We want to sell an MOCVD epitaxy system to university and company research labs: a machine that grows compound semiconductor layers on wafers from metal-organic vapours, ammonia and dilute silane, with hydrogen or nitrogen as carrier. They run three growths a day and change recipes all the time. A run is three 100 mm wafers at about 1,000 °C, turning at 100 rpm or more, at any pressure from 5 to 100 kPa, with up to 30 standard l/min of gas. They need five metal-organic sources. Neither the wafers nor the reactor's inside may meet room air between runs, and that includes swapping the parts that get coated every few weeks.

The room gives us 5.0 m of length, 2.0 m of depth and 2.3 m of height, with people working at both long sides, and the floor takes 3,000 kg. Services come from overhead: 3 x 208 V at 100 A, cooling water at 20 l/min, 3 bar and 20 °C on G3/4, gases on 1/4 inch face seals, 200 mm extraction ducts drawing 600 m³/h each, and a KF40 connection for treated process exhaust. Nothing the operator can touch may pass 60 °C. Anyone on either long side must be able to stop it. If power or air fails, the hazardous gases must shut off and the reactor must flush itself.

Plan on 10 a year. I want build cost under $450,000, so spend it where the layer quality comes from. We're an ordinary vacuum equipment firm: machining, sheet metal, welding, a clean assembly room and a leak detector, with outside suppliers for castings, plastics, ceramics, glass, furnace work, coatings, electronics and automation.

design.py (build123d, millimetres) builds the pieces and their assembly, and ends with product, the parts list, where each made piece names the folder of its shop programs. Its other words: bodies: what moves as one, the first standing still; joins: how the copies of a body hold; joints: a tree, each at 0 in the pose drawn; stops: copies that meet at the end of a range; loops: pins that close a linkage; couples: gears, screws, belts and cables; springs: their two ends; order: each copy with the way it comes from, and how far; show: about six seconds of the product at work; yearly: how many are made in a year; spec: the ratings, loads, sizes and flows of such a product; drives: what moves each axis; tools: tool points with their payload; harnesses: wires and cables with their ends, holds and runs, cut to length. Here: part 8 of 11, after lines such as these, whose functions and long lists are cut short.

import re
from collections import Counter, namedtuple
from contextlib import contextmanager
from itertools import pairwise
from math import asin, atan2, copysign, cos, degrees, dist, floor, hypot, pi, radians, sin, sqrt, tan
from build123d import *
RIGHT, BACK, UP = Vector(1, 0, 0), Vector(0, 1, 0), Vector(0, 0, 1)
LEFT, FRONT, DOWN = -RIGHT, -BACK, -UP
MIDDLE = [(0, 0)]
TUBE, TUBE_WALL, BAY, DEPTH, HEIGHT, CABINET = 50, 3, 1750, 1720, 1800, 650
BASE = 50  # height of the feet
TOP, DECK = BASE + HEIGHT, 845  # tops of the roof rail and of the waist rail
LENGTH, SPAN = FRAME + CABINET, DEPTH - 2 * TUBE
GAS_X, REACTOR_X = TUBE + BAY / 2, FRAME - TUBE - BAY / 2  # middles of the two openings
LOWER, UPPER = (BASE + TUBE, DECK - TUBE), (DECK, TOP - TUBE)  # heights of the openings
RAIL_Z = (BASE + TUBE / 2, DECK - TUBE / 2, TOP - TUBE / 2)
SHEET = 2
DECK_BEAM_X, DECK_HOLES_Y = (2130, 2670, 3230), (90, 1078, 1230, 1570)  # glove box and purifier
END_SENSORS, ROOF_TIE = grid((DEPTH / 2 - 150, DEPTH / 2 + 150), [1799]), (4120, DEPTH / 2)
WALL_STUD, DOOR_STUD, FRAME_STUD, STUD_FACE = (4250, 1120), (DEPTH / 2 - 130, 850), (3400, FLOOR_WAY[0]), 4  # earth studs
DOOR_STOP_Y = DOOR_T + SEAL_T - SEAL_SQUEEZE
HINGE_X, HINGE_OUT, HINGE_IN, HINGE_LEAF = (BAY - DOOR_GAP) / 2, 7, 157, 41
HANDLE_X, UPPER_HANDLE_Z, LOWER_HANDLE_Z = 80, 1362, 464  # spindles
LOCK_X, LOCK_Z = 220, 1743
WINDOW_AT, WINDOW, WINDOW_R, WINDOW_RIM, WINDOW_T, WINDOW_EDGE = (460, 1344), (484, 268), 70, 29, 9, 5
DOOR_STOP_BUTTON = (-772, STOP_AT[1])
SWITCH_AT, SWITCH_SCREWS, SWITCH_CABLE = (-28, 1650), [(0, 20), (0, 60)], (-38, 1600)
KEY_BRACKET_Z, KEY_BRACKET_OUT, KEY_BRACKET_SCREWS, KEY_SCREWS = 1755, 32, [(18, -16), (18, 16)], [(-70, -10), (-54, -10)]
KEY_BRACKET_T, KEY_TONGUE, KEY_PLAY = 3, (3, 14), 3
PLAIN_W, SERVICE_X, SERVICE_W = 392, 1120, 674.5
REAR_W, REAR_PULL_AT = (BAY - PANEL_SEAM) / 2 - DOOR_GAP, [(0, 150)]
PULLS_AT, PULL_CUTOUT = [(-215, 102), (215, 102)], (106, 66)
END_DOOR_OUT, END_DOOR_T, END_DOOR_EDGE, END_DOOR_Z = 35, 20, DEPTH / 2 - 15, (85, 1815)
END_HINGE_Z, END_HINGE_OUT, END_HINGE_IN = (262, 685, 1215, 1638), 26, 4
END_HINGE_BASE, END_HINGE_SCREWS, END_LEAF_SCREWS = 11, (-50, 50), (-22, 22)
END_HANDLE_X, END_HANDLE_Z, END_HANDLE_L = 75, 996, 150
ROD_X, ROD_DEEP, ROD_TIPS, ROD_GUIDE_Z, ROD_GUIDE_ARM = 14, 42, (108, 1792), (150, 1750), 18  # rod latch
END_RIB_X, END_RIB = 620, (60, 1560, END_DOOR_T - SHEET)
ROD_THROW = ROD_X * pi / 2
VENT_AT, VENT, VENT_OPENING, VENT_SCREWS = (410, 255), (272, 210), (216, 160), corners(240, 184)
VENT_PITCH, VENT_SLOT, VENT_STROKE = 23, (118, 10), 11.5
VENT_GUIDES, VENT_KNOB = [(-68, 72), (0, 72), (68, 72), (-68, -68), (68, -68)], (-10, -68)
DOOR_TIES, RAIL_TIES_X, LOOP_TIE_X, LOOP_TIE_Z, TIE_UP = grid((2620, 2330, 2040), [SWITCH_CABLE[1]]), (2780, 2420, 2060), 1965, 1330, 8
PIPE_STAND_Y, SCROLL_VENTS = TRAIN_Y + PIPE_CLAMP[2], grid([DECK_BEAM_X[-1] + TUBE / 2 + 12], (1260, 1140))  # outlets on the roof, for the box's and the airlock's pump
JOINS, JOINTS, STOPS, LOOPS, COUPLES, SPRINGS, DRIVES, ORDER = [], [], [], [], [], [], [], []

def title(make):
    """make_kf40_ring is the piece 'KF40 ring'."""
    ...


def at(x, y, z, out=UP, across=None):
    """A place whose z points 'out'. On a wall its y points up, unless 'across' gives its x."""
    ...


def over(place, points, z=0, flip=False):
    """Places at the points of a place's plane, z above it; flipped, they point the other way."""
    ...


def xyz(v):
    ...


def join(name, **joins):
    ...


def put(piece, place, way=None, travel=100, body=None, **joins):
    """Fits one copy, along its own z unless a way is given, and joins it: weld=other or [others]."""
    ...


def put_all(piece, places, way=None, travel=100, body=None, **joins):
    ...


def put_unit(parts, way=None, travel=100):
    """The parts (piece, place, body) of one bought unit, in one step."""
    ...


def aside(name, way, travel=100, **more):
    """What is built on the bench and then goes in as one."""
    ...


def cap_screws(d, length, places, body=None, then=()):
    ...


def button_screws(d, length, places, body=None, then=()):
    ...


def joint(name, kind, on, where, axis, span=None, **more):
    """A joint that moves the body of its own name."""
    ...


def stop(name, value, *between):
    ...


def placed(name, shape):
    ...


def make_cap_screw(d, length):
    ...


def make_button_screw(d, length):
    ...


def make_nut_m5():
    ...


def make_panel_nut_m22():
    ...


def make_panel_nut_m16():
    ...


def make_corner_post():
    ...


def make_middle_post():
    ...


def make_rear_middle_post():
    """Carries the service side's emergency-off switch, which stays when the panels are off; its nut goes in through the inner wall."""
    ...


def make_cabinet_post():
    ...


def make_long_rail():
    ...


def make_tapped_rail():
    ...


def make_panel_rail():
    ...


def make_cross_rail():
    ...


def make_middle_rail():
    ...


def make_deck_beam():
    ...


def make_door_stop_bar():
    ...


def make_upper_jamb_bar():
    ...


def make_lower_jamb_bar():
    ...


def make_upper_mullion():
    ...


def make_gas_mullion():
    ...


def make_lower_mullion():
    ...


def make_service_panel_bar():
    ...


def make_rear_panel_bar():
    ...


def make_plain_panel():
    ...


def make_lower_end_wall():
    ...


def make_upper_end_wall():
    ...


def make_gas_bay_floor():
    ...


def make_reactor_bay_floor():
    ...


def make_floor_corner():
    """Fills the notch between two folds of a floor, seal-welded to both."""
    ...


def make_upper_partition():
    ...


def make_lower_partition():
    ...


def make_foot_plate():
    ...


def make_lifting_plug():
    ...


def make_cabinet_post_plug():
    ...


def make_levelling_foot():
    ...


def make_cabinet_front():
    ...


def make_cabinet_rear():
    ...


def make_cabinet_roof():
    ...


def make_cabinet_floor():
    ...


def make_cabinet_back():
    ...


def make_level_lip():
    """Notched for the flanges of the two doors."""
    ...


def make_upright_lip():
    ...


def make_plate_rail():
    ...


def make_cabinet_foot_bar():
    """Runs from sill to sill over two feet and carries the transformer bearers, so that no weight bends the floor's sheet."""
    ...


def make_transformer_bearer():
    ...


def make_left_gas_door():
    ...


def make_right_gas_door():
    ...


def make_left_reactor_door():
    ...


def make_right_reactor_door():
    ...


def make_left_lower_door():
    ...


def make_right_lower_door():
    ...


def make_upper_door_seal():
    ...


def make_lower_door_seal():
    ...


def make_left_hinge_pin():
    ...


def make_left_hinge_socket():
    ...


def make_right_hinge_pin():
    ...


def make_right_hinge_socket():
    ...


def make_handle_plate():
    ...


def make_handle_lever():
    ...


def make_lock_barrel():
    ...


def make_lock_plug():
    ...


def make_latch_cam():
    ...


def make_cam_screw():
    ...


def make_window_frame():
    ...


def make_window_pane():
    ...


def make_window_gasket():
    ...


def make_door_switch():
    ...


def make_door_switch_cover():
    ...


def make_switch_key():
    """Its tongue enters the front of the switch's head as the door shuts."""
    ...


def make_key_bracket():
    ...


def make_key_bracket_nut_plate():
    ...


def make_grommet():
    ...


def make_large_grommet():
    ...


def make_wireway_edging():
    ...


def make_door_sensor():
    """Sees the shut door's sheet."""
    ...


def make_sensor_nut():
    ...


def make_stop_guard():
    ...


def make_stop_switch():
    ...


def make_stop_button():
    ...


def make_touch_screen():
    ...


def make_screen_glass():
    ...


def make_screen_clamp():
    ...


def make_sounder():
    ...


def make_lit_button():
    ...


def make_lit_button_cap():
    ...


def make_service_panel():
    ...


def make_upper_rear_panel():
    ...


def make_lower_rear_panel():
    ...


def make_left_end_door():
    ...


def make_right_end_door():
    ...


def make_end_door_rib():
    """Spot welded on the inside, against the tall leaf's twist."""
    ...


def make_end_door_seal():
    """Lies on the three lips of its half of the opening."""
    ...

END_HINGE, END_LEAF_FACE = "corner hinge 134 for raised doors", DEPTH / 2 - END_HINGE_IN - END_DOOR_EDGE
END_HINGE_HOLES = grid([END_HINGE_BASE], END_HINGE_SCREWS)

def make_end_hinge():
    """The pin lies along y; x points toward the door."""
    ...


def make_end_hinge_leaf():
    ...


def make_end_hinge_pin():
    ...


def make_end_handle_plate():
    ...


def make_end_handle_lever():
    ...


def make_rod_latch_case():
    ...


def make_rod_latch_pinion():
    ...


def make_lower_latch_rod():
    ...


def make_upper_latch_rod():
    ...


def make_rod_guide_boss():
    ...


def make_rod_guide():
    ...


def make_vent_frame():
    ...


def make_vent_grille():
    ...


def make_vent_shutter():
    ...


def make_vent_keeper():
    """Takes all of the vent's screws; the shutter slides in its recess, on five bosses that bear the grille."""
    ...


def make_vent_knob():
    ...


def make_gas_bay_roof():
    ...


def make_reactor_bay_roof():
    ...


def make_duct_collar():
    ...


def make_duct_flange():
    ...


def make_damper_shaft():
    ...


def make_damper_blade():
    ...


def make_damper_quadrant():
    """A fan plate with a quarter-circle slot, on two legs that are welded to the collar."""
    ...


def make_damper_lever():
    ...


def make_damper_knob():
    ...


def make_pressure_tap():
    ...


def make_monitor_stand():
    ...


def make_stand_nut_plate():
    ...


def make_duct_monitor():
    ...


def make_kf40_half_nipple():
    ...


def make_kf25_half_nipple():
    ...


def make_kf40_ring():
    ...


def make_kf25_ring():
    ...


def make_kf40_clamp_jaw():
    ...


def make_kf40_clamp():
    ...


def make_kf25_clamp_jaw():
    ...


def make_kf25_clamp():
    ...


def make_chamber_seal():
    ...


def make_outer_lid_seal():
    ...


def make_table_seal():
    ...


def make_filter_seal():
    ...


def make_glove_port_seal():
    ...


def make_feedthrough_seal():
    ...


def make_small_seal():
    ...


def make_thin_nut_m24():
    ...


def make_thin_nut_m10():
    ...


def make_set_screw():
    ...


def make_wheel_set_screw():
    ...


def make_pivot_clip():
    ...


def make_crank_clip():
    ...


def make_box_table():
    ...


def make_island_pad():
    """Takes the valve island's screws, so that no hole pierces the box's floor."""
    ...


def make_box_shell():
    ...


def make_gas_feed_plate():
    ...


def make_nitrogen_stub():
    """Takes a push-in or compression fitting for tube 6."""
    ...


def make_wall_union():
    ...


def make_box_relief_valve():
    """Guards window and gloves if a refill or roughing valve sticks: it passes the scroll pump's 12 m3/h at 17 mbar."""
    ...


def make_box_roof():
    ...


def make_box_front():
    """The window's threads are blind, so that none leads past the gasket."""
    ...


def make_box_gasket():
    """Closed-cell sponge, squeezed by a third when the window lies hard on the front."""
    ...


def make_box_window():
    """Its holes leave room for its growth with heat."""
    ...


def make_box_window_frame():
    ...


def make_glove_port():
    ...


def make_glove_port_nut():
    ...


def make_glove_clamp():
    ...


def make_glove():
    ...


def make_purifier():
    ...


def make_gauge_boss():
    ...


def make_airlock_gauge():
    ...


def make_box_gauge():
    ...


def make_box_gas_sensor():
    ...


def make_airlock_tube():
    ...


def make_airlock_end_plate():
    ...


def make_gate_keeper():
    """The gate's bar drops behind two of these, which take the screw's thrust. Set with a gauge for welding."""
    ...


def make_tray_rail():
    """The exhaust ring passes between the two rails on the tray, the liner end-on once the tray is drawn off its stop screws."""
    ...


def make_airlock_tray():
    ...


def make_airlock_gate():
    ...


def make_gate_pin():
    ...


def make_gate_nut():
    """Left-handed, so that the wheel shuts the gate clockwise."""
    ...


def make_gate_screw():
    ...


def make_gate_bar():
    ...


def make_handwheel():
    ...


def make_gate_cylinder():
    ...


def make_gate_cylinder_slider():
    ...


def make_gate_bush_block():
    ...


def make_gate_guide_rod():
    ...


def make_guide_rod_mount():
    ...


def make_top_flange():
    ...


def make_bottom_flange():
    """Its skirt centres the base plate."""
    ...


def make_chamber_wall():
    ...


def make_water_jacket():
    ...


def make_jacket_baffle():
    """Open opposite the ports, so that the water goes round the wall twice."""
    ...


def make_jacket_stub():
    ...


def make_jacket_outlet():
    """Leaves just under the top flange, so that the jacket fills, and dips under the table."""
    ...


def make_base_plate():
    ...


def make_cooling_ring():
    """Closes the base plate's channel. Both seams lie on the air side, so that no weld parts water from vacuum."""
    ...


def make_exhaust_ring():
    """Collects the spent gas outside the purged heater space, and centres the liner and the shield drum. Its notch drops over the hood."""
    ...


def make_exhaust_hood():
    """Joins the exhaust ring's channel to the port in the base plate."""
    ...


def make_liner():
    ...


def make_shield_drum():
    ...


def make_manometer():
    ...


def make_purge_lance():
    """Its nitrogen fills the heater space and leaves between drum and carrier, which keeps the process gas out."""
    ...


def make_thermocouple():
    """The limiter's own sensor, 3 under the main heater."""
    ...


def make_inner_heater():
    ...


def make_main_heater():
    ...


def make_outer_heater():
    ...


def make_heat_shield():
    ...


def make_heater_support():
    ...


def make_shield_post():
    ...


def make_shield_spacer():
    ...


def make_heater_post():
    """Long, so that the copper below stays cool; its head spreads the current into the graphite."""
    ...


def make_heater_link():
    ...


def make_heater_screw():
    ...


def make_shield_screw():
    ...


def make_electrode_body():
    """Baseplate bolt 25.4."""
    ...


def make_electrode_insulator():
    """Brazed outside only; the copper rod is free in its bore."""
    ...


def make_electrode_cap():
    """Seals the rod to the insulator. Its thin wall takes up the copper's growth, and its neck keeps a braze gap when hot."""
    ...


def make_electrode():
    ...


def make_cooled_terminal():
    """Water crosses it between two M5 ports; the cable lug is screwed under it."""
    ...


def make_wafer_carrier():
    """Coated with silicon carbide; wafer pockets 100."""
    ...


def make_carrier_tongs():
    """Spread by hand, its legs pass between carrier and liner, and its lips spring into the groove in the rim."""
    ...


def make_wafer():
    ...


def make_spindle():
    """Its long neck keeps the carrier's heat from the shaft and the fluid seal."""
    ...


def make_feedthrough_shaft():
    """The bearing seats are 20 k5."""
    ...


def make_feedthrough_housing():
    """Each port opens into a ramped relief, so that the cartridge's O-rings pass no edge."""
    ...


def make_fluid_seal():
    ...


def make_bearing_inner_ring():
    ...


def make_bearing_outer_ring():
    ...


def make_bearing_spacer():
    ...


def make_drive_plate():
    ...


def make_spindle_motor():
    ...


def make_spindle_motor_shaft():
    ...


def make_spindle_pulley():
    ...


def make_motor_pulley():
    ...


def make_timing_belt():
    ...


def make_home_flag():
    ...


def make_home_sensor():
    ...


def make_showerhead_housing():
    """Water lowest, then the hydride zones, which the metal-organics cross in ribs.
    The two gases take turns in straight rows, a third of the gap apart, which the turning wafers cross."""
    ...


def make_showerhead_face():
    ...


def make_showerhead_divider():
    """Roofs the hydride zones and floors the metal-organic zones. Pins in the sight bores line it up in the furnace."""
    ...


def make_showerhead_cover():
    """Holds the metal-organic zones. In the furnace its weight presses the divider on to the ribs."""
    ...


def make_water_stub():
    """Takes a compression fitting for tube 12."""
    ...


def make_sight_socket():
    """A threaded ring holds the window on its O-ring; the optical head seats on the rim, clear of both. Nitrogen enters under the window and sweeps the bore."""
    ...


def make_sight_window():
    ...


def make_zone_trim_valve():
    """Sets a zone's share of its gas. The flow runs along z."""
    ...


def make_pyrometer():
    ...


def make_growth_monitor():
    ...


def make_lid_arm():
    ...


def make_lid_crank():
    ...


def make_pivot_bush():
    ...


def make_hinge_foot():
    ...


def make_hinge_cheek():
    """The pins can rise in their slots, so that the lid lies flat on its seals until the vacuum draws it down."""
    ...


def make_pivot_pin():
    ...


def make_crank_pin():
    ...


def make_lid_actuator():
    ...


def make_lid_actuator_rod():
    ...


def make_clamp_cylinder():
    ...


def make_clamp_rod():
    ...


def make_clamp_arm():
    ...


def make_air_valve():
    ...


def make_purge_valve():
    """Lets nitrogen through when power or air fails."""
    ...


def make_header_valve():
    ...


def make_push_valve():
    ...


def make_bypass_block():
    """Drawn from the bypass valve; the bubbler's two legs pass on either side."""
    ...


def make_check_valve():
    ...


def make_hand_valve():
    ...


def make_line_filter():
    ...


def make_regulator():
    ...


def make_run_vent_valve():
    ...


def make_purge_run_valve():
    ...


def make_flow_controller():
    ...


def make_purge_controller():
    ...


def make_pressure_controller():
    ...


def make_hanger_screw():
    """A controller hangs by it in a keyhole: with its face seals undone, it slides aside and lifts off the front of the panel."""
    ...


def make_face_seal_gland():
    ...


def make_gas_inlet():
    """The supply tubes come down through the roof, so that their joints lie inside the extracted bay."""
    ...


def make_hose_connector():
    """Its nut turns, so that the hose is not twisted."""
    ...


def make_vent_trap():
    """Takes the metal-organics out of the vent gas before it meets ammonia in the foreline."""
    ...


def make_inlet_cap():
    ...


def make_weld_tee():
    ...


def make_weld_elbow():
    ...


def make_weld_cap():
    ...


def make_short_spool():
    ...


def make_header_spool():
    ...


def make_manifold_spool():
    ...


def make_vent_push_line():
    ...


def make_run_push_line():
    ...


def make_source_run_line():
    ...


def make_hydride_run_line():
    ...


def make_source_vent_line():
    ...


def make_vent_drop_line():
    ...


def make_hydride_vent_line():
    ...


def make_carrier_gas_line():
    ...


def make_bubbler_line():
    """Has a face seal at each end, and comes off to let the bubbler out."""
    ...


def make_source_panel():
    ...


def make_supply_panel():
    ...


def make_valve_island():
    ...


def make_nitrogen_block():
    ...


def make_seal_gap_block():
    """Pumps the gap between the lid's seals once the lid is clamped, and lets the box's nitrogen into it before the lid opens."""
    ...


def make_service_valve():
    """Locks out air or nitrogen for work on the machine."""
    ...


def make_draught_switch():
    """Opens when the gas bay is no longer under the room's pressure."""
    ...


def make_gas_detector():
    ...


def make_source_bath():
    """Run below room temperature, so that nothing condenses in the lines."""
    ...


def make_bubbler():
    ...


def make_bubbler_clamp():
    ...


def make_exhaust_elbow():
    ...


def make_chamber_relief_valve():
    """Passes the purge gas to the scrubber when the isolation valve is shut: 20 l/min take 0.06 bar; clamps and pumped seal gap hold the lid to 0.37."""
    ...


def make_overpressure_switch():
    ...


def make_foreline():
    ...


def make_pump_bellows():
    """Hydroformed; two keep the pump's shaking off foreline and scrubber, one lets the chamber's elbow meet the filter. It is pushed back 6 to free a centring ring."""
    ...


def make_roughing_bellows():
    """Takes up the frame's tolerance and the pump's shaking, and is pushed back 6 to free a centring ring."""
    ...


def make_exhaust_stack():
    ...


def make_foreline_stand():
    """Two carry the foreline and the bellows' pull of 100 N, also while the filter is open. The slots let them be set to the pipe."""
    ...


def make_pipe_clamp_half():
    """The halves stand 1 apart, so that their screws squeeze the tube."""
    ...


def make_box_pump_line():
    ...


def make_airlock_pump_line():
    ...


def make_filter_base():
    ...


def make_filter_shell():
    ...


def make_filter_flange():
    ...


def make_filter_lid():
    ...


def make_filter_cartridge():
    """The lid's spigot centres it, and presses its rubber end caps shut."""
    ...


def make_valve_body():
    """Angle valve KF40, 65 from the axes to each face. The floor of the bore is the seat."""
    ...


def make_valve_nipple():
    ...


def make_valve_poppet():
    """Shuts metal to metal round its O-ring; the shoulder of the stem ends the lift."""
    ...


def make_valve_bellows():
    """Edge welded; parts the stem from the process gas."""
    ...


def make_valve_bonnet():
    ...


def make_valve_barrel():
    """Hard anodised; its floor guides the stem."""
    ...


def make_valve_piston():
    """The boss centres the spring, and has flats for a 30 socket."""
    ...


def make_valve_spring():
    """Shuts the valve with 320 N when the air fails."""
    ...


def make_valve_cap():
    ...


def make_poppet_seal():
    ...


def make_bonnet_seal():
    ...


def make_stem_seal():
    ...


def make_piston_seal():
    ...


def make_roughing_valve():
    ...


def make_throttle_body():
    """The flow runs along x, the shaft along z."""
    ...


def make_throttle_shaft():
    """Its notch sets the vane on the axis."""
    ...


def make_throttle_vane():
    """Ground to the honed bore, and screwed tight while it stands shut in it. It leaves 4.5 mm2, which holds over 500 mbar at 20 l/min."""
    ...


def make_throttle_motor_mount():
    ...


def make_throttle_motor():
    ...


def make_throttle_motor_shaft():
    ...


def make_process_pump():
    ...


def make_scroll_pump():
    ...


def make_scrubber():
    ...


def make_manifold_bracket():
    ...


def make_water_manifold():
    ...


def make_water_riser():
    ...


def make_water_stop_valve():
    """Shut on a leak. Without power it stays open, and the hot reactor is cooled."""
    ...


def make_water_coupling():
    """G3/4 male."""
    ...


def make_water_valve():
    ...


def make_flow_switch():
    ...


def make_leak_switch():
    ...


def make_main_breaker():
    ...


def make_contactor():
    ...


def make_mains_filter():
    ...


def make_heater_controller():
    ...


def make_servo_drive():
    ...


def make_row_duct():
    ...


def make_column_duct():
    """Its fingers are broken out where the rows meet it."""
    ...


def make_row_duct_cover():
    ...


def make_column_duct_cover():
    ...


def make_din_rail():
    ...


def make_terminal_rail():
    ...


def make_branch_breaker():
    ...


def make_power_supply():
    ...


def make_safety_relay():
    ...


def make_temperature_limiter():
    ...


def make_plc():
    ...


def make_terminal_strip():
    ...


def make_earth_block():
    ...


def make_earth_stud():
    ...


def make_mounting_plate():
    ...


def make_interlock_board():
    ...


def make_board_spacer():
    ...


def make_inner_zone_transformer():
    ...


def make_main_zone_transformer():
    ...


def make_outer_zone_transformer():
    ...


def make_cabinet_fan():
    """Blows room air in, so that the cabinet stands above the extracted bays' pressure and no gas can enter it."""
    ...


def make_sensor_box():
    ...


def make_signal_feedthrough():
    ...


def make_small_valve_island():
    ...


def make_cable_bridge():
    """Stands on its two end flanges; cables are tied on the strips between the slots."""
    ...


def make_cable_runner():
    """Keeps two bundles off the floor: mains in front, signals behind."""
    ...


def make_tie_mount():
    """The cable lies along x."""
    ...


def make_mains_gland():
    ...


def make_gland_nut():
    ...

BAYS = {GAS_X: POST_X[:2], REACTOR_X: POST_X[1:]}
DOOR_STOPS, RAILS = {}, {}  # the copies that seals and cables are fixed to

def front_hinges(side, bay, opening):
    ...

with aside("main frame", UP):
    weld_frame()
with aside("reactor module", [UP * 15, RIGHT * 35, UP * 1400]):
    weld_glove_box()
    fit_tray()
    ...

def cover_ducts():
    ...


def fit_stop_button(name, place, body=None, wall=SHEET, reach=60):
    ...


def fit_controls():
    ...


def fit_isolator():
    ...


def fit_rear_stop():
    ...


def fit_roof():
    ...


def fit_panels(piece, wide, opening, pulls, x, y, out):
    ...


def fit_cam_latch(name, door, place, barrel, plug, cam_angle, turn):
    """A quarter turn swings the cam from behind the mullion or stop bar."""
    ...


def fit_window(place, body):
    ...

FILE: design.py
def fit_interlock(face, side, body):
    if side < 0:
        switch = face * Pos(*SWITCH_AT)
        put_unit([(make_door_switch, switch, body), (make_door_switch_cover, switch, body)])
        button_screws(4, 10, over(switch, SWITCH_SCREWS, -SHEET, True), body)
        put(make_grommet, face * Pos(*SWITCH_CABLE), body=body, snap="Left reactor door-1")
        put_all(make_tie_mount, [at(x, SHEET, z, BACK, LEFT) for x, z in DOOR_TIES] + [at(LOOP_TIE_X, SHEET, LOOP_TIE_Z, BACK, DOWN)], body=body, glue="Left reactor door-1")
        fit_stop_button("door stop", face * Pos(*DOOR_STOP_BUTTON), body)
    else:
        bracket = face * Pos(0, KEY_BRACKET_Z)
        put(make_key_bracket, bracket, body=body)
        cap_screws(5, 10, over(bracket, KEY_BRACKET_SCREWS, KEY_BRACKET_T), body)
        put(make_switch_key, bracket, BACK, body=body)
        button_screws(3, 8, over(bracket, KEY_SCREWS, KEY_BRACKET_OUT), body)


def hang_front_door(piece, side, bay, opening, swing):
    name, face = title(piece).lower(), at(bay, 0, 0, FRONT)
    seal, handle_z = (make_upper_door_seal, UPPER_HANDLE_Z) if opening == UPPER else (make_lower_door_seal, LOWER_HANDLE_Z)
    hinges = front_hinges(side, bay, opening)
    pivot = hinges[0] * Pos(0, 0, HINGE_OUT)
    put(seal, face * Pos(side * BAY / 4, sum(opening) / 2, -DOOR_STOP_Y), glue=DOOR_STOPS[bay, opening])
    with aside(name, [UP * HINGE_LEAF, FRONT * 100], turn={"at": xyz(pivot), "axis": xyz(UP * side), "angle": 90}):  # welded and coated, then lowered on to its pins while it stands open
        leaf = put(piece, face, body=name)
        put_all(make_left_hinge_socket if side < 0 else make_right_hinge_socket, hinges, body=name, weld=leaf)
        if piece is make_right_reactor_door:
            put(make_key_bracket_nut_plate, face * Pos(0, KEY_BRACKET_Z, -SHEET), BACK, body=name, weld=leaf)
        if windowed := (bay, opening) == (REACTOR_X, UPPER):
            fit_window(face * Pos(side * WINDOW_AT[0], WINDOW_AT[1]), name)
            fit_interlock(face, side, name)
    after = fit_cam_latch(name + " handle", name, face * Pos(side * HANDLE_X, handle_z), make_handle_plate, make_handle_lever, 90 + side * 90, side)
    if bay == GAS_X:
        after |= fit_cam_latch(name + " lock", name, face * Pos(side * LOCK_X, LOCK_Z), make_lock_barrel, make_lock_plug, 90, -side)
    if windowed and side < 0:
        after |= {"right reactor door handle": 90, "right reactor door": 90}
    joint(name, "hinge", "frame", pivot, UP * side, [0, swing], after=after, lifts_off=True)


def fit_vent(name, door, place):
    put(make_vent_frame, place, body=door)
    grille = put(make_vent_grille, place * Pos(0, 0, -SHEET), LEFT, body=door)
    with aside(name, LEFT):
        shutter = put(make_vent_shutter, place * Pos(0, 0, -2 * SHEET), body=name)
        put_all(make_nut_m5, over(place, [VENT_KNOB], -3 * SHEET, True), body=name, weld=shutter)
    keeper = put(make_vent_keeper, place * Pos(0, 0, -2 * SHEET), LEFT, body=door)
    button_screws(4, 12, over(place, VENT_SCREWS, SHEET), door)
    button_screws(4, 10, over(place, VENT_GUIDES, -SHEET), door)
    put(make_vent_knob, place * Pos(*VENT_KNOB, -SHEET), body=name)
    joint(name, "slide", door, place, BACK, [0, VENT_STROKE], holds_by=[shutter, grille])
    for end in (0, VENT_STROKE):
        stop(name, end, shutter, keeper)


def end_hinges(side):
    return [at(LENGTH + END_HINGE_OUT, DEPTH / 2 + side * (DEPTH / 2 - END_HINGE_IN), z, RIGHT, FRONT * side) for z in END_HINGE_Z]


def fit_end_hinges(side):
    knuckles = put_all(make_end_hinge, end_hinges(side))
    cap_screws(5, 10, [spot for place in end_hinges(side) for spot in over(place, END_HINGE_HOLES, -END_HINGE_OUT - SHEET, True)], then=[FRONT * side * 80, RIGHT * 100])
    return knuckles


def hang_end_door(piece, side, swing):
    name, face, hinges = title(piece).lower(), at(LENGTH + END_DOOR_OUT, DEPTH / 2, 0, RIGHT), end_hinges(side)
    handle, spindle, mirrored = name + " handle", face * Pos(side * END_HANDLE_X, END_HANDLE_Z), Rot(0, 0, 90 + side * 90)
    guides = [face * Pos(side * (END_HANDLE_X + ROD_GUIDE_ARM) + way * ROD_X, z) * mirrored for way, z in zip((-1, 1), ROD_GUIDE_Z)]
    rods = (name + " lower rod", name + " upper rod")
    with aside(name, RIGHT):  # hung with the rods drawn in
        leaf = put(piece, face, body=name)
        put(make_end_door_rib, face * Pos(side * END_RIB_X, sum(END_DOOR_Z) / 2, -SHEET), LEFT, body=name, weld=leaf)
        put_all(make_rod_guide_boss, guides, LEFT, body=name, weld=leaf)
        put_all(make_earth_stud, over(face, [(side * DOOR_STUD[0], DOOR_STUD[1])], -SHEET, True), body=name, weld=leaf)
        put_all(make_end_hinge_leaf, hinges, BACK * side, body=name)
        button_screws(5, 8, [place * at(END_LEAF_FACE + SHEET, y, -3, RIGHT) for place in hinges for y in END_LEAF_SCREWS], name)
        put(make_end_door_seal, face * Pos(0, BASE + HEIGHT / 2, -SHEET) * Rot(0, 180, 0) * mirrored, body=name, glue=leaf)
        pair = put_unit([(make_end_handle_plate, spindle, name), (make_end_handle_lever, spindle, handle)])
        _, pinion, *racks = put_unit([(make_rod_latch_case, spindle, name), (make_rod_latch_pinion, spindle, handle), (make_lower_latch_rod, spindle, rods[0]), (make_upper_latch_rod, spindle, rods[1])], LEFT)
        put_all(make_cam_screw, over(spindle, MIDDLE, -ROD_DEEP - 10, True), travel=20, body=handle)
        for place, way in zip(guides, (DOWN, UP)):
            put(make_rod_guide, place, way, 150, name)
        button_screws(5, 20, [spot for place in guides for spot in over(place, MIDDLE, -ROD_DEEP - 3, True)], name)
        fit_vent(name + " shutter", name, face * Pos(side * VENT_AT[0], VENT_AT[1]))
    for pin, knuckle in zip(put_all(make_end_hinge_pin, hinges, DOWN * side, 140), END_KNUCKLES[side]):
        join(pin, press=knuckle)
    joint(name, "hinge", "frame", hinges[0], UP * side, [0, swing], after={handle: 90})
    joint(handle, "hinge", name, spindle, LEFT, [0, 90], holds_by=pair)
    for rod, rack, way in zip(rods, racks, (-1, 1)):
        joint(rod, "slide", name, spindle * Pos(way * ROD_X, 0, -ROD_DEEP), DOWN * way, [0, ROD_THROW])
        COUPLES.append({"follows": rod, "drive": handle, "ratio": radians(ROD_X), "between": [rack, pinion], "unit": True})


fit_controls()
END_KNUCKLES = {hand: fit_end_hinges(hand) for hand in (-1, 1)}
hang_front_door(make_left_gas_door, -1, GAS_X, UPPER, 195)
hang_front_door(make_right_gas_door, 1, GAS_X, UPPER, 171)
hang_front_door(make_left_reactor_door, -1, REACTOR_X, UPPER, 161)

hang_front_door(make_right_reactor_door, 1, REACTOR_X, UPPER, 176)
hang_front_door(make_left_lower_door, -1, REACTOR_X, LOWER, 180)
hang_front_door(make_right_lower_door, 1, REACTOR_X, LOWER, 180)
put(make_tie_mount, at(*ROOF_TIE, TOP - SHEET, DOWN), [DOWN * 90, RIGHT * 600], glue="Cabinet roof-1")
REAR_STOP_MOUNTS = fit_rear_stop()
VENT_MOUNTS = put_all(make_tie_mount, [at(DECK_BEAM_X[-1] + TUBE / 2, y, RAIL_Z[1], RIGHT, UP) for _, y in SCROLL_VENTS], glue=f"Deck beam-{len(DECK_BEAM_X)}")
cover_ducts()
fit_isolator()
hang_end_door(make_left_end_door, -1, 189)
hang_end_door(make_right_end_door, 1, 189)
fit_roof()
fit_panels(make_service_panel, SERVICE_W, LOWER, PULLS_AT, SERVICE_X, 0, FRONT)
for bay_x in BAYS:
    fit_panels(make_lower_rear_panel, REAR_W, LOWER, REAR_PULL_AT, bay_x, DEPTH, BACK)
    fit_panels(make_upper_rear_panel, REAR_W, UPPER, REAR_PULL_AT, bay_x, DEPTH, BACK)


if __name__ == "__main__":
    assembly = Compound(children=[
        *placed("Corner post", make_corner_post()),  # Corner post
        *placed("Cross rail", make_cross_rail()),  # Cross rail
        *placed("Long rail", make_long_rail()),  # Long rail
        *placed("Tapped rail", make_tapped_rail()),  # Tapped rail
        *placed("Middle post", make_middle_post()),  # Middle post
        *placed("Middle rail", make_middle_rail()),  # Middle rail
        *placed("Lower partition", make_lower_partition()),  # Lower partition
        *placed("Upper partition", make_upper_partition()),  # Upper partition
        *placed("Cabinet post", make_cabinet_post()),  # Cabinet post
        *placed("Foot plate", make_foot_plate()),  # Foot plate
        *placed("Lifting plug", make_lifting_plug()),  # Lifting plug
        *placed("Cabinet post plug", make_cabinet_post_plug()),  # Cabinet post plug
        *placed("Gas bay floor", make_gas_bay_floor()),  # Gas bay floor
        *placed("Cable runner", make_cable_runner()),  # Cable runner
        *placed("Reactor bay floor", make_reactor_bay_floor()),  # Reactor bay floor
        *placed("Cable bridge", make_cable_bridge()),  # Cable bridge
        *placed("Deck beam", make_deck_beam()),  # Deck beam
        *placed("Panel rail", make_panel_rail()),  # Panel rail
        *placed("Door stop bar", make_door_stop_bar()),  # Door stop bar
        *placed("Upper jamb bar", make_upper_jamb_bar()),  # Upper jamb bar
        *placed("Gas mullion", make_gas_mullion()),  # Gas mullion
        *placed("Upper mullion", make_upper_mullion()),  # Upper mullion
        *placed("Lower jamb bar", make_lower_jamb_bar()),  # Lower jamb bar
        *placed("Lower mullion", make_lower_mullion()),  # Lower mullion
        *placed("Plain panel", make_plain_panel()),  # Plain panel
        *placed("Lower end wall", make_lower_end_wall()),  # Lower end wall
        *placed("Service panel bar", make_service_panel_bar()),  # Service panel bar
        *placed("Rear panel bar", make_rear_panel_bar()),  # Rear panel bar
        *placed("Upper end wall", make_upper_end_wall()),  # Upper end wall
        *placed("Earth stud", make_earth_stud()),  # Earth stud
        *placed("Large grommet", make_large_grommet()),  # Large grommet
        *placed("Door sensor", make_door_sensor()),  # Door sensor
        *placed("Levelling foot", make_levelling_foot()),  # Levelling foot
        *placed("Cabinet floor", make_cabinet_floor()),  # Cabinet floor
        *placed("Cabinet foot bar", make_cabinet_foot_bar()),  # Cabinet foot bar
        *placed("Transformer bearer", make_transformer_bearer()),  # Transformer bearer
        *placed("Cabinet front", make_cabinet_front()),  # Cabinet front
        *placed("Cabinet rear", make_cabinet_rear()),  # Cabinet rear
        *placed("Cabinet roof", make_cabinet_roof()),  # Cabinet roof
        *placed("Cabinet back", make_cabinet_back()),  # Cabinet back
        *placed("Plate rail", make_plate_rail()),  # Plate rail
        *placed("Level lip", make_level_lip()),  # Level lip
        *placed("Upright lip", make_upright_lip()),  # Upright lip
        *placed("Wireway edging", make_wireway_edging()),  # Wireway edging
        *placed("Sensor nut", make_sensor_nut()),  # Sensor nut
        *placed("Cap screw M6x12", make_cap_screw(6, 12)),  # Cap screw M6x12
        *placed("Manifold bracket", make_manifold_bracket()),  # Manifold bracket
        *placed("Water manifold", make_water_manifold()),  # Water manifold
        *placed("Water stop valve", make_water_stop_valve()),  # Water stop valve
        *placed("Water riser", make_water_riser()),  # Water riser
        *placed("Water coupling", make_water_coupling()),  # Water coupling
        *placed("Water valve", make_water_valve()),  # Water valve
        *placed("Flow switch", make_flow_switch()),  # Flow switch
        *placed("Leak switch", make_leak_switch()),  # Leak switch
        *placed("Filter base", make_filter_base()),  # Filter base
        *placed("Filter shell", make_filter_shell()),  # Filter shell
        *placed("Filter flange", make_filter_flange()),  # Filter flange
        *placed("KF40 half nipple", make_kf40_half_nipple()),  # KF40 half nipple
        *placed("Filter seal", make_filter_seal()),  # Filter seal
        *placed("Filter lid", make_filter_lid()),  # Filter lid
        *placed("Filter cartridge", make_filter_cartridge()),  # Filter cartridge
        *placed("KF40 ring", make_kf40_ring()),  # KF40 ring
        *placed("Exhaust elbow", make_exhaust_elbow()),  # Exhaust elbow
        *placed("Chamber relief valve", make_chamber_relief_valve()),  # Chamber relief valve
        *placed("Overpressure switch", make_overpressure_switch()),  # Overpressure switch
        *placed("KF40 clamp jaw", make_kf40_clamp_jaw()),  # KF40 clamp jaw
        *placed("KF40 clamp", make_kf40_clamp()),  # KF40 clamp
        *placed("Valve body", make_valve_body()),  # Valve body
        *placed("Valve nipple", make_valve_nipple()),  # Valve nipple
        *placed("Valve poppet", make_valve_poppet()),  # Valve poppet
        *placed("Valve bellows", make_valve_bellows()),  # Valve bellows
        *placed("Valve bonnet", make_valve_bonnet()),  # Valve bonnet
        *placed("Poppet seal", make_poppet_seal()),  # Poppet seal
        *placed("Bonnet seal", make_bonnet_seal()),  # Bonnet seal
        *placed("Stem seal", make_stem_seal()),  # Stem seal
        *placed("Valve barrel", make_valve_barrel()),  # Valve barrel
        *placed("Valve piston", make_valve_piston()),  # Valve piston
        *placed("Piston seal", make_piston_seal()),  # Piston seal
        *placed("Valve spring", make_valve_spring()),  # Valve spring
        *placed("Valve cap", make_valve_cap()),  # Valve cap
        *placed("Cap screw M6x130", make_cap_screw(6, 130)),  # Cap screw M6x130
        *placed("Throttle body", make_throttle_body()),  # Throttle body
        *placed("Small seal", make_small_seal()),  # Small seal
        *placed("Throttle motor mount", make_throttle_motor_mount()),  # Throttle motor mount
        *placed("Throttle shaft", make_throttle_shaft()),  # Throttle shaft
        *placed("Throttle vane", make_throttle_vane()),  # Throttle vane
        *placed("Throttle motor", make_throttle_motor()),  # Throttle motor
        *placed("Throttle motor shaft", make_throttle_motor_shaft()),  # Throttle motor shaft
        *placed("Button screw M3x8", make_button_screw(3, 8)),  # Button screw M3x8
        *placed("Set screw", make_set_screw()),  # Set screw
        *placed("Process pump", make_process_pump()),  # Process pump
        *placed("Pump bellows", make_pump_bellows()),  # Pump bellows
        *placed("Foreline", make_foreline()),  # Foreline
        *placed("Nitrogen stub", make_nitrogen_stub()),  # Nitrogen stub
        *placed("Scrubber", make_scrubber()),  # Scrubber
        *placed("Exhaust stack", make_exhaust_stack()),  # Exhaust stack
        *placed("Scroll pump", make_scroll_pump()),  # Scroll pump
        *placed("KF25 ring", make_kf25_ring()),  # KF25 ring
        *placed("Roughing valve", make_roughing_valve()),  # Roughing valve
        *placed("KF25 clamp jaw", make_kf25_clamp_jaw()),  # KF25 clamp jaw
        *placed("KF25 clamp", make_kf25_clamp()),  # KF25 clamp
        *placed("Source bath", make_source_bath()),  # Source bath
        *placed("Bubbler", make_bubbler()),  # Bubbler
        *placed("Bubbler clamp", make_bubbler_clamp()),  # Bubbler clamp
        *placed("Box table", make_box_table()),  # Box table
        *placed("Water stub", make_water_stub()),  # Water stub
        *placed("Box shell", make_box_shell()),  # Box shell
        *placed("Airlock tube", make_airlock_tube()),  # Airlock tube
        *placed("Tray rail", make_tray_rail()),  # Tray rail
        *placed("Airlock end plate", make_airlock_end_plate()),  # Airlock end plate
        *placed("Gate keeper", make_gate_keeper()),  # Gate keeper
        *placed("Box pump line", make_box_pump_line()),  # Box pump line
        *placed("Roughing bellows", make_roughing_bellows()),  # Roughing bellows
        *placed("KF25 half nipple", make_kf25_half_nipple()),  # KF25 half nipple
        *placed("Airlock pump line", make_airlock_pump_line()),  # Airlock pump line
        *placed("Gas feed plate", make_gas_feed_plate()),  # Gas feed plate
        *placed("Weld tee", make_weld_tee()),  # Weld tee
        *placed("Weld elbow", make_weld_elbow()),  # Weld elbow
        *placed("Hose connector", make_hose_connector()),  # Hose connector
        *placed("Gauge boss", make_gauge_boss()),  # Gauge boss
        *placed("Island pad", make_island_pad()),  # Island pad
        *placed("Box roof", make_box_roof()),  # Box roof
        *placed("Box front", make_box_front()),  # Box front
        *placed("Wall union", make_wall_union()),  # Wall union
        *placed("Airlock tray", make_airlock_tray()),  # Airlock tray
        *placed("Airlock gate", make_airlock_gate()),  # Airlock gate
        *placed("Chamber seal", make_chamber_seal()),  # Chamber seal
        *placed("Gate pin", make_gate_pin()),  # Gate pin
        *placed("Gate nut", make_gate_nut()),  # Gate nut
        *placed("Gate screw", make_gate_screw()),  # Gate screw
        *placed("Gate bar", make_gate_bar()),  # Gate bar
        *placed("Handwheel", make_handwheel()),  # Handwheel
        *placed("Wheel set screw", make_wheel_set_screw()),  # Wheel set screw
        *placed("Gate cylinder", make_gate_cylinder()),  # Gate cylinder
        *placed("Gate cylinder slider", make_gate_cylinder_slider()),  # Gate cylinder slider
        *placed("Gate bush block", make_gate_bush_block()),  # Gate bush block
        *placed("Cap screw M5x40", make_cap_screw(5, 40)),  # Cap screw M5x40
        *placed("Gate guide rod", make_gate_guide_rod()),  # Gate guide rod
        *placed("Guide rod mount", make_guide_rod_mount()),  # Guide rod mount
        *placed("Cap screw M5x50", make_cap_screw(5, 50)),  # Cap screw M5x50
        *placed("Bottom flange", make_bottom_flange()),  # Bottom flange
        *placed("Chamber wall", make_chamber_wall()),  # Chamber wall
        *placed("Jacket baffle", make_jacket_baffle()),  # Jacket baffle
        *placed("Water jacket", make_water_jacket()),  # Water jacket
        *placed("Top flange", make_top_flange()),  # Top flange
        *placed("Jacket stub", make_jacket_stub()),  # Jacket stub
        *placed("Jacket outlet", make_jacket_outlet()),  # Jacket outlet
        *placed("Table seal", make_table_seal()),  # Table seal
        *placed("Base plate", make_base_plate()),  # Base plate
        *placed("Cooling ring", make_cooling_ring()),  # Cooling ring
        *placed("Purge lance", make_purge_lance()),  # Purge lance
        *placed("Exhaust hood", make_exhaust_hood()),  # Exhaust hood
        *placed("Electrode body", make_electrode_body()),  # Electrode body
        *placed("Electrode insulator", make_electrode_insulator()),  # Electrode insulator
        *placed("Electrode cap", make_electrode_cap()),  # Electrode cap
        *placed("Electrode", make_electrode()),  # Electrode
        *placed("Feedthrough seal", make_feedthrough_seal()),  # Feedthrough seal
        *placed("Thin nut M24", make_thin_nut_m24()),  # Thin nut M24
        *placed("Thin nut M10", make_thin_nut_m10()),  # Thin nut M10
        *placed("Cooled terminal", make_cooled_terminal()),  # Cooled terminal
        *placed("Cap screw M8x12", make_cap_screw(8, 12)),  # Cap screw M8x12
        *placed("Heater link", make_heater_link()),  # Heater link
        *placed("Heater screw", make_heater_screw()),  # Heater screw
        *placed("Heater post", make_heater_post()),  # Heater post
        *placed("Shield post", make_shield_post()),  # Shield post
        *placed("Heat shield", make_heat_shield()),  # Heat shield
        *placed("Shield spacer", make_shield_spacer()),  # Shield spacer
        *placed("Shield screw", make_shield_screw()),  # Shield screw
        *placed("Heater support", make_heater_support()),  # Heater support
        *placed("Inner heater", make_inner_heater()),  # Inner heater
        *placed("Main heater", make_main_heater()),  # Main heater
        *placed("Outer heater", make_outer_heater()),  # Outer heater
        *placed("Thermocouple", make_thermocouple()),  # Thermocouple
        *placed("Feedthrough housing", make_feedthrough_housing()),  # Feedthrough housing
        *placed("Fluid seal", make_fluid_seal()),  # Fluid seal
        *placed("Feedthrough shaft", make_feedthrough_shaft()),  # Feedthrough shaft
        *placed("Bearing inner ring", make_bearing_inner_ring()),  # Bearing inner ring
        *placed("Bearing outer ring", make_bearing_outer_ring()),  # Bearing outer ring
        *placed("Bearing spacer", make_bearing_spacer()),  # Bearing spacer
        *placed("Drive plate", make_drive_plate()),  # Drive plate
        *placed("Spindle motor", make_spindle_motor()),  # Spindle motor
        *placed("Spindle motor shaft", make_spindle_motor_shaft()),  # Spindle motor shaft
        *placed("Cap screw M5x16", make_cap_screw(5, 16)),  # Cap screw M5x16
        *placed("Home sensor", make_home_sensor()),  # Home sensor
        *placed("Spindle pulley", make_spindle_pulley()),  # Spindle pulley
        *placed("Home flag", make_home_flag()),  # Home flag
        *placed("Motor pulley", make_motor_pulley()),  # Motor pulley
        *placed("Timing belt", make_timing_belt()),  # Timing belt
        *placed("Cap screw M6x20", make_cap_screw(6, 20)),  # Cap screw M6x20
        *placed("Spindle", make_spindle()),  # Spindle
        *placed("Cap screw M8x40", make_cap_screw(8, 40)),  # Cap screw M8x40
        *placed("Exhaust ring", make_exhaust_ring()),  # Exhaust ring
        *placed("Shield drum", make_shield_drum()),  # Shield drum
        *placed("Liner", make_liner()),  # Liner
        *placed("Wafer carrier", make_wafer_carrier()),  # Wafer carrier
        *placed("Wafer", make_wafer()),  # Wafer
        *placed("Outer lid seal", make_outer_lid_seal()),  # Outer lid seal
        *placed("Showerhead housing", make_showerhead_housing()),  # Showerhead housing
        *placed("Showerhead face", make_showerhead_face()),  # Showerhead face
        *placed("Showerhead divider", make_showerhead_divider()),  # Showerhead divider
        *placed("Showerhead cover", make_showerhead_cover()),  # Showerhead cover
        *placed("Sight socket", make_sight_socket()),  # Sight socket
        *placed("Sight window", make_sight_window()),  # Sight window
        *placed("Growth monitor", make_growth_monitor()),  # Growth monitor
        *placed("Pyrometer", make_pyrometer()),  # Pyrometer
        *placed("Lid arm", make_lid_arm()),  # Lid arm
        *placed("Lid crank", make_lid_crank()),  # Lid crank
        *placed("Pivot bush", make_pivot_bush()),  # Pivot bush
        *placed("Lid actuator", make_lid_actuator()),  # Lid actuator
        *placed("Lid actuator rod", make_lid_actuator_rod()),  # Lid actuator rod
        *placed("Crank pin", make_crank_pin()),  # Crank pin
        *placed("Crank clip", make_crank_clip()),  # Crank clip
        *placed("Hinge foot", make_hinge_foot()),  # Hinge foot
        *placed("Hinge cheek", make_hinge_cheek()),  # Hinge cheek
        *placed("Pivot pin", make_pivot_pin()),  # Pivot pin
        *placed("Pivot clip", make_pivot_clip()),  # Pivot clip
        *placed("Cap screw M8x25", make_cap_screw(8, 25)),  # Cap screw M8x25
        *placed("Clamp cylinder", make_clamp_cylinder()),  # Clamp cylinder
        *placed("Clamp rod", make_clamp_rod()),  # Clamp rod
        *placed("Cap screw M4x65", make_cap_screw(4, 65)),  # Cap screw M4x65
        *placed("Clamp arm", make_clamp_arm()),  # Clamp arm
        *placed("Signal feedthrough", make_signal_feedthrough()),  # Signal feedthrough
        *placed("Gland nut", make_gland_nut()),  # Gland nut
        *placed("Box gauge", make_box_gauge()),  # Box gauge
        *placed("Box gas sensor", make_box_gas_sensor()),  # Box gas sensor
        *placed("Nitrogen block", make_nitrogen_block()),  # Nitrogen block
        *placed("Seal gap block", make_seal_gap_block()),  # Seal gap block
        *placed("Carrier tongs", make_carrier_tongs()),  # Carrier tongs
        *placed("Box relief valve", make_box_relief_valve()),  # Box relief valve
        *placed("Airlock gauge", make_airlock_gauge()),  # Airlock gauge
        *placed("Small valve island", make_small_valve_island()),  # Small valve island
        *placed("Button screw M4x8", make_button_screw(4, 8)),  # Button screw M4x8
        *placed("Tie mount", make_tie_mount()),  # Tie mount
        *placed("Box gasket", make_box_gasket()),  # Box gasket
        *placed("Box window", make_box_window()),  # Box window
        *placed("Glove port seal", make_glove_port_seal()),  # Glove port seal
        *placed("Glove port", make_glove_port()),  # Glove port
        *placed("Glove port nut", make_glove_port_nut()),  # Glove port nut
        *placed("Box window frame", make_box_window_frame()),  # Box window frame
        *placed("Button screw M5x20", make_button_screw(5, 20)),  # Button screw M5x20
        *placed("Glove", make_glove()),  # Glove
        *placed("Glove clamp", make_glove_clamp()),  # Glove clamp
        *placed("Manometer", make_manometer()),  # Manometer
        *placed("Gas detector", make_gas_detector()),  # Gas detector
        *placed("Button screw M4x10", make_button_screw(4, 10)),  # Button screw M4x10
        *placed("Cap screw M6x16", make_cap_screw(6, 16)),  # Cap screw M6x16
        *placed("Purifier", make_purifier()),  # Purifier
        *placed("Source vent line", make_source_vent_line()),  # Source vent line
        *placed("Vent drop line", make_vent_drop_line()),  # Vent drop line
        *placed("Vent trap", make_vent_trap()),  # Vent trap
        *placed("Hydride vent line", make_hydride_vent_line()),  # Hydride vent line
        *placed("Source run line", make_source_run_line()),  # Source run line
        *placed("Hydride run line", make_hydride_run_line()),  # Hydride run line
        *placed("Carrier gas line", make_carrier_gas_line()),  # Carrier gas line
        *placed("Source panel", make_source_panel()),  # Source panel
        *placed("Face seal gland", make_face_seal_gland()),  # Face seal gland
        *placed("Flow controller", make_flow_controller()),  # Flow controller
        *placed("Purge controller", make_purge_controller()),  # Purge controller
        *placed("Hanger screw", make_hanger_screw()),  # Hanger screw
        *placed("Short spool", make_short_spool()),  # Short spool
        *placed("Air valve", make_air_valve()),  # Air valve
        *placed("Purge valve", make_purge_valve()),  # Purge valve
        *placed("Header valve", make_header_valve()),  # Header valve
        *placed("Push valve", make_push_valve()),  # Push valve
        *placed("Bypass block", make_bypass_block()),  # Bypass block
        *placed("Check valve", make_check_valve()),  # Check valve
        *placed("Pressure controller", make_pressure_controller()),  # Pressure controller
        *placed("Run vent valve", make_run_vent_valve()),  # Run vent valve
        *placed("Purge run valve", make_purge_run_valve()),  # Purge run valve
        *placed("Header spool", make_header_spool()),  # Header spool
        *placed("Manifold spool", make_manifold_spool()),  # Manifold spool
        *placed("Vent push line", make_vent_push_line()),  # Vent push line
        *placed("Run push line", make_run_push_line()),  # Run push line
        *placed("Valve island", make_valve_island()),  # Valve island
        *placed("Supply panel", make_supply_panel()),  # Supply panel
        *placed("Gas inlet", make_gas_inlet()),  # Gas inlet
        *placed("Hand valve", make_hand_valve()),  # Hand valve
        *placed("Line filter", make_line_filter()),  # Line filter
        *placed("Regulator", make_regulator()),  # Regulator
        *placed("Weld cap", make_weld_cap()),  # Weld cap
        *placed("Bubbler line", make_bubbler_line()),  # Bubbler line
        *placed("Mounting plate", make_mounting_plate()),  # Mounting plate
        *placed("DIN rail", make_din_rail()),  # DIN rail
        *placed("Terminal rail", make_terminal_rail()),  # Terminal rail
        *placed("Main breaker", make_main_breaker()),  # Main breaker
        *placed("Mains filter", make_mains_filter()),  # Mains filter
        *placed("Contactor", make_contactor()),  # Contactor
        *placed("Heater controller", make_heater_controller()),  # Heater controller
        *placed("Servo drive", make_servo_drive()),  # Servo drive
        *placed("Row duct", make_row_duct()),  # Row duct
        *placed("Column duct", make_column_duct()),  # Column duct
        *placed("Row duct cover", make_row_duct_cover()),  # Row duct cover
        *placed("Column duct cover", make_column_duct_cover()),  # Column duct cover
        *placed("Branch breaker", make_branch_breaker()),  # Branch breaker
        *placed("Earth block", make_earth_block()),  # Earth block
        *placed("Power supply", make_power_supply()),  # Power supply
        *placed("Safety relay", make_safety_relay()),  # Safety relay
        *placed("Temperature limiter", make_temperature_limiter()),  # Temperature limiter
        *placed("PLC", make_plc()),  # PLC
        *placed("Terminal strip", make_terminal_strip()),  # Terminal strip
        *placed("Board spacer", make_board_spacer()),  # Board spacer
        *placed("Interlock board", make_interlock_board()),  # Interlock board
        *placed("Inner zone transformer", make_inner_zone_transformer()),  # Inner zone transformer
        *placed("Outer zone transformer", make_outer_zone_transformer()),  # Outer zone transformer
        *placed("Main zone transformer", make_main_zone_transformer()),  # Main zone transformer
        *placed("Cabinet fan", make_cabinet_fan()),  # Cabinet fan
        *placed("Sensor box", make_sensor_box()),  # Sensor box
        *placed("Mains gland", make_mains_gland()),  # Mains gland
        *placed("Touch screen", make_touch_screen()),  # Touch screen
        *placed("Screen glass", make_screen_glass()),  # Screen glass
        *placed("Screen clamp", make_screen_clamp()),  # Screen clamp
        *placed("Sounder", make_sounder()),  # Sounder
        *placed("Panel nut M22", make_panel_nut_m22()),  # Panel nut M22
        *placed("Lit button", make_lit_button()),  # Lit button
        *placed("Lit button cap", make_lit_button_cap()),  # Lit button cap
        *placed("Panel nut M16", make_panel_nut_m16()),  # Panel nut M16
        *placed("Stop guard", make_stop_guard()),  # Stop guard
        *placed("Stop switch", make_stop_switch()),  # Stop switch
        *placed("Stop button", make_stop_button()),  # Stop button
        *placed("End hinge", make_end_hinge()),  # End hinge
        *placed("Cap screw M5x10", make_cap_screw(5, 10)),  # Cap screw M5x10
        *placed("Upper door seal", make_upper_door_seal()),  # Upper door seal
        *placed("Left gas door", make_left_gas_door()),  # Left gas door
        *placed("Left hinge socket", make_left_hinge_socket()),  # Left hinge socket
        *placed("Left hinge pin", make_left_hinge_pin()),  # Left hinge pin
        *placed("Handle plate", make_handle_plate()),  # Handle plate
        *placed("Handle lever", make_handle_lever()),  # Handle lever
        *placed("Latch cam", make_latch_cam()),  # Latch cam
        *placed("Cam screw", make_cam_screw()),  # Cam screw
        *placed("Button screw M5x8", make_button_screw(5, 8)),  # Button screw M5x8
        *placed("Lock barrel", make_lock_barrel()),  # Lock barrel
        *placed("Lock plug", make_lock_plug()),  # Lock plug
        *placed("Right gas door", make_right_gas_door()),  # Right gas door
        *placed("Right hinge socket", make_right_hinge_socket()),  # Right hinge socket
        *placed("Right hinge pin", make_right_hinge_pin()),  # Right hinge pin
        *placed("Left reactor door", make_left_reactor_door()),  # Left reactor door
        *placed("Window gasket", make_window_gasket()),  # Window gasket
        *placed("Window pane", make_window_pane()),  # Window pane
        *placed("Window frame", make_window_frame()),  # Window frame
        *placed("Door switch", make_door_switch()),  # Door switch
        *placed("Door switch cover", make_door_switch_cover()),  # Door switch cover
        *placed("Grommet", make_grommet()),  # Grommet
        *placed("Right reactor door", make_right_reactor_door()),  # Right reactor door
        *placed("Key bracket nut plate", make_key_bracket_nut_plate()),  # Key bracket nut plate
        *placed("Key bracket", make_key_bracket()),  # Key bracket
        *placed("Switch key", make_switch_key()),  # Switch key
        *placed("Lower door seal", make_lower_door_seal()),  # Lower door seal
        *placed("Left lower door", make_left_lower_door()),  # Left lower door
        *placed("Right lower door", make_right_lower_door()),  # Right lower door
        *placed("Left end door", make_left_end_door()),  # Left end door
        *placed("End door rib", make_end_door_rib()),  # End door rib
        *placed("Rod guide boss", make_rod_guide_boss()),  # Rod guide boss
        *placed("End hinge leaf", make_end_hinge_leaf()),  # End hinge leaf
        *placed("End door seal", make_end_door_seal()),  # End door seal
        *placed("End handle plate", make_end_handle_plate()),  # End handle plate
        *placed("End handle lever", make_end_handle_lever()),  # End handle lever
        *placed("Rod latch case", make_rod_latch_case()),  # Rod latch case
        *placed("Rod latch pinion", make_rod_latch_pinion()),  # Rod latch pinion
        *placed("Lower latch rod", make_lower_latch_rod()),  # Lower latch rod
        *placed("Upper latch rod", make_upper_latch_rod()),  # Upper latch rod
        *placed("Rod guide", make_rod_guide()),  # Rod guide
        *placed("Vent frame", make_vent_frame()),  # Vent frame
        *placed("Vent grille", make_vent_grille()),  # Vent grille
        *placed("Vent shutter", make_vent_shutter()),  # Vent shutter
        *placed("Nut M5", make_nut_m5()),  # Nut M5
        *placed("Vent keeper", make_vent_keeper()),  # Vent keeper
        *placed("Button screw M4x12", make_button_screw(4, 12)),  # Button screw M4x12
        *placed("Vent knob", make_vent_knob()),  # Vent knob
        *placed("End hinge pin", make_end_hinge_pin()),  # End hinge pin
        *placed("Right end door", make_right_end_door()),  # Right end door
        *placed("Reactor bay roof", make_reactor_bay_roof()),  # Reactor bay roof
        *placed("Stand nut plate", make_stand_nut_plate()),  # Stand nut plate
        *placed("Button screw M6x10", make_button_screw(6, 10)),  # Button screw M6x10
        *placed("Duct collar", make_duct_collar()),  # Duct collar
        *placed("Duct flange", make_duct_flange()),  # Duct flange
        *placed("Damper shaft", make_damper_shaft()),  # Damper shaft
        *placed("Damper blade", make_damper_blade()),  # Damper blade
        *placed("Damper lever", make_damper_lever()),  # Damper lever
        *placed("Damper quadrant", make_damper_quadrant()),  # Damper quadrant
        *placed("Damper knob", make_damper_knob()),  # Damper knob
        *placed("Pressure tap", make_pressure_tap()),  # Pressure tap
        *placed("Gas bay roof", make_gas_bay_roof()),  # Gas bay roof
        *placed("Service valve", make_service_valve()),  # Service valve
        *placed("Draught switch", make_draught_switch()),  # Draught switch
        *placed("Inlet cap", make_inlet_cap()),  # Inlet cap
        *placed("Monitor stand", make_monitor_stand()),  # Monitor stand

        *placed("Duct monitor", make_duct_monitor()),  # Duct monitor
        *placed("Rear middle post", make_rear_middle_post()),  # Rear middle post
        *placed("Floor corner", make_floor_corner()),  # Floor corner
        *placed("Pipe clamp half", make_pipe_clamp_half()),  # Pipe clamp half
        *placed("Foreline stand", make_foreline_stand()),  # Foreline stand
        *placed("Zone trim valve", make_zone_trim_valve()),  # Zone trim valve
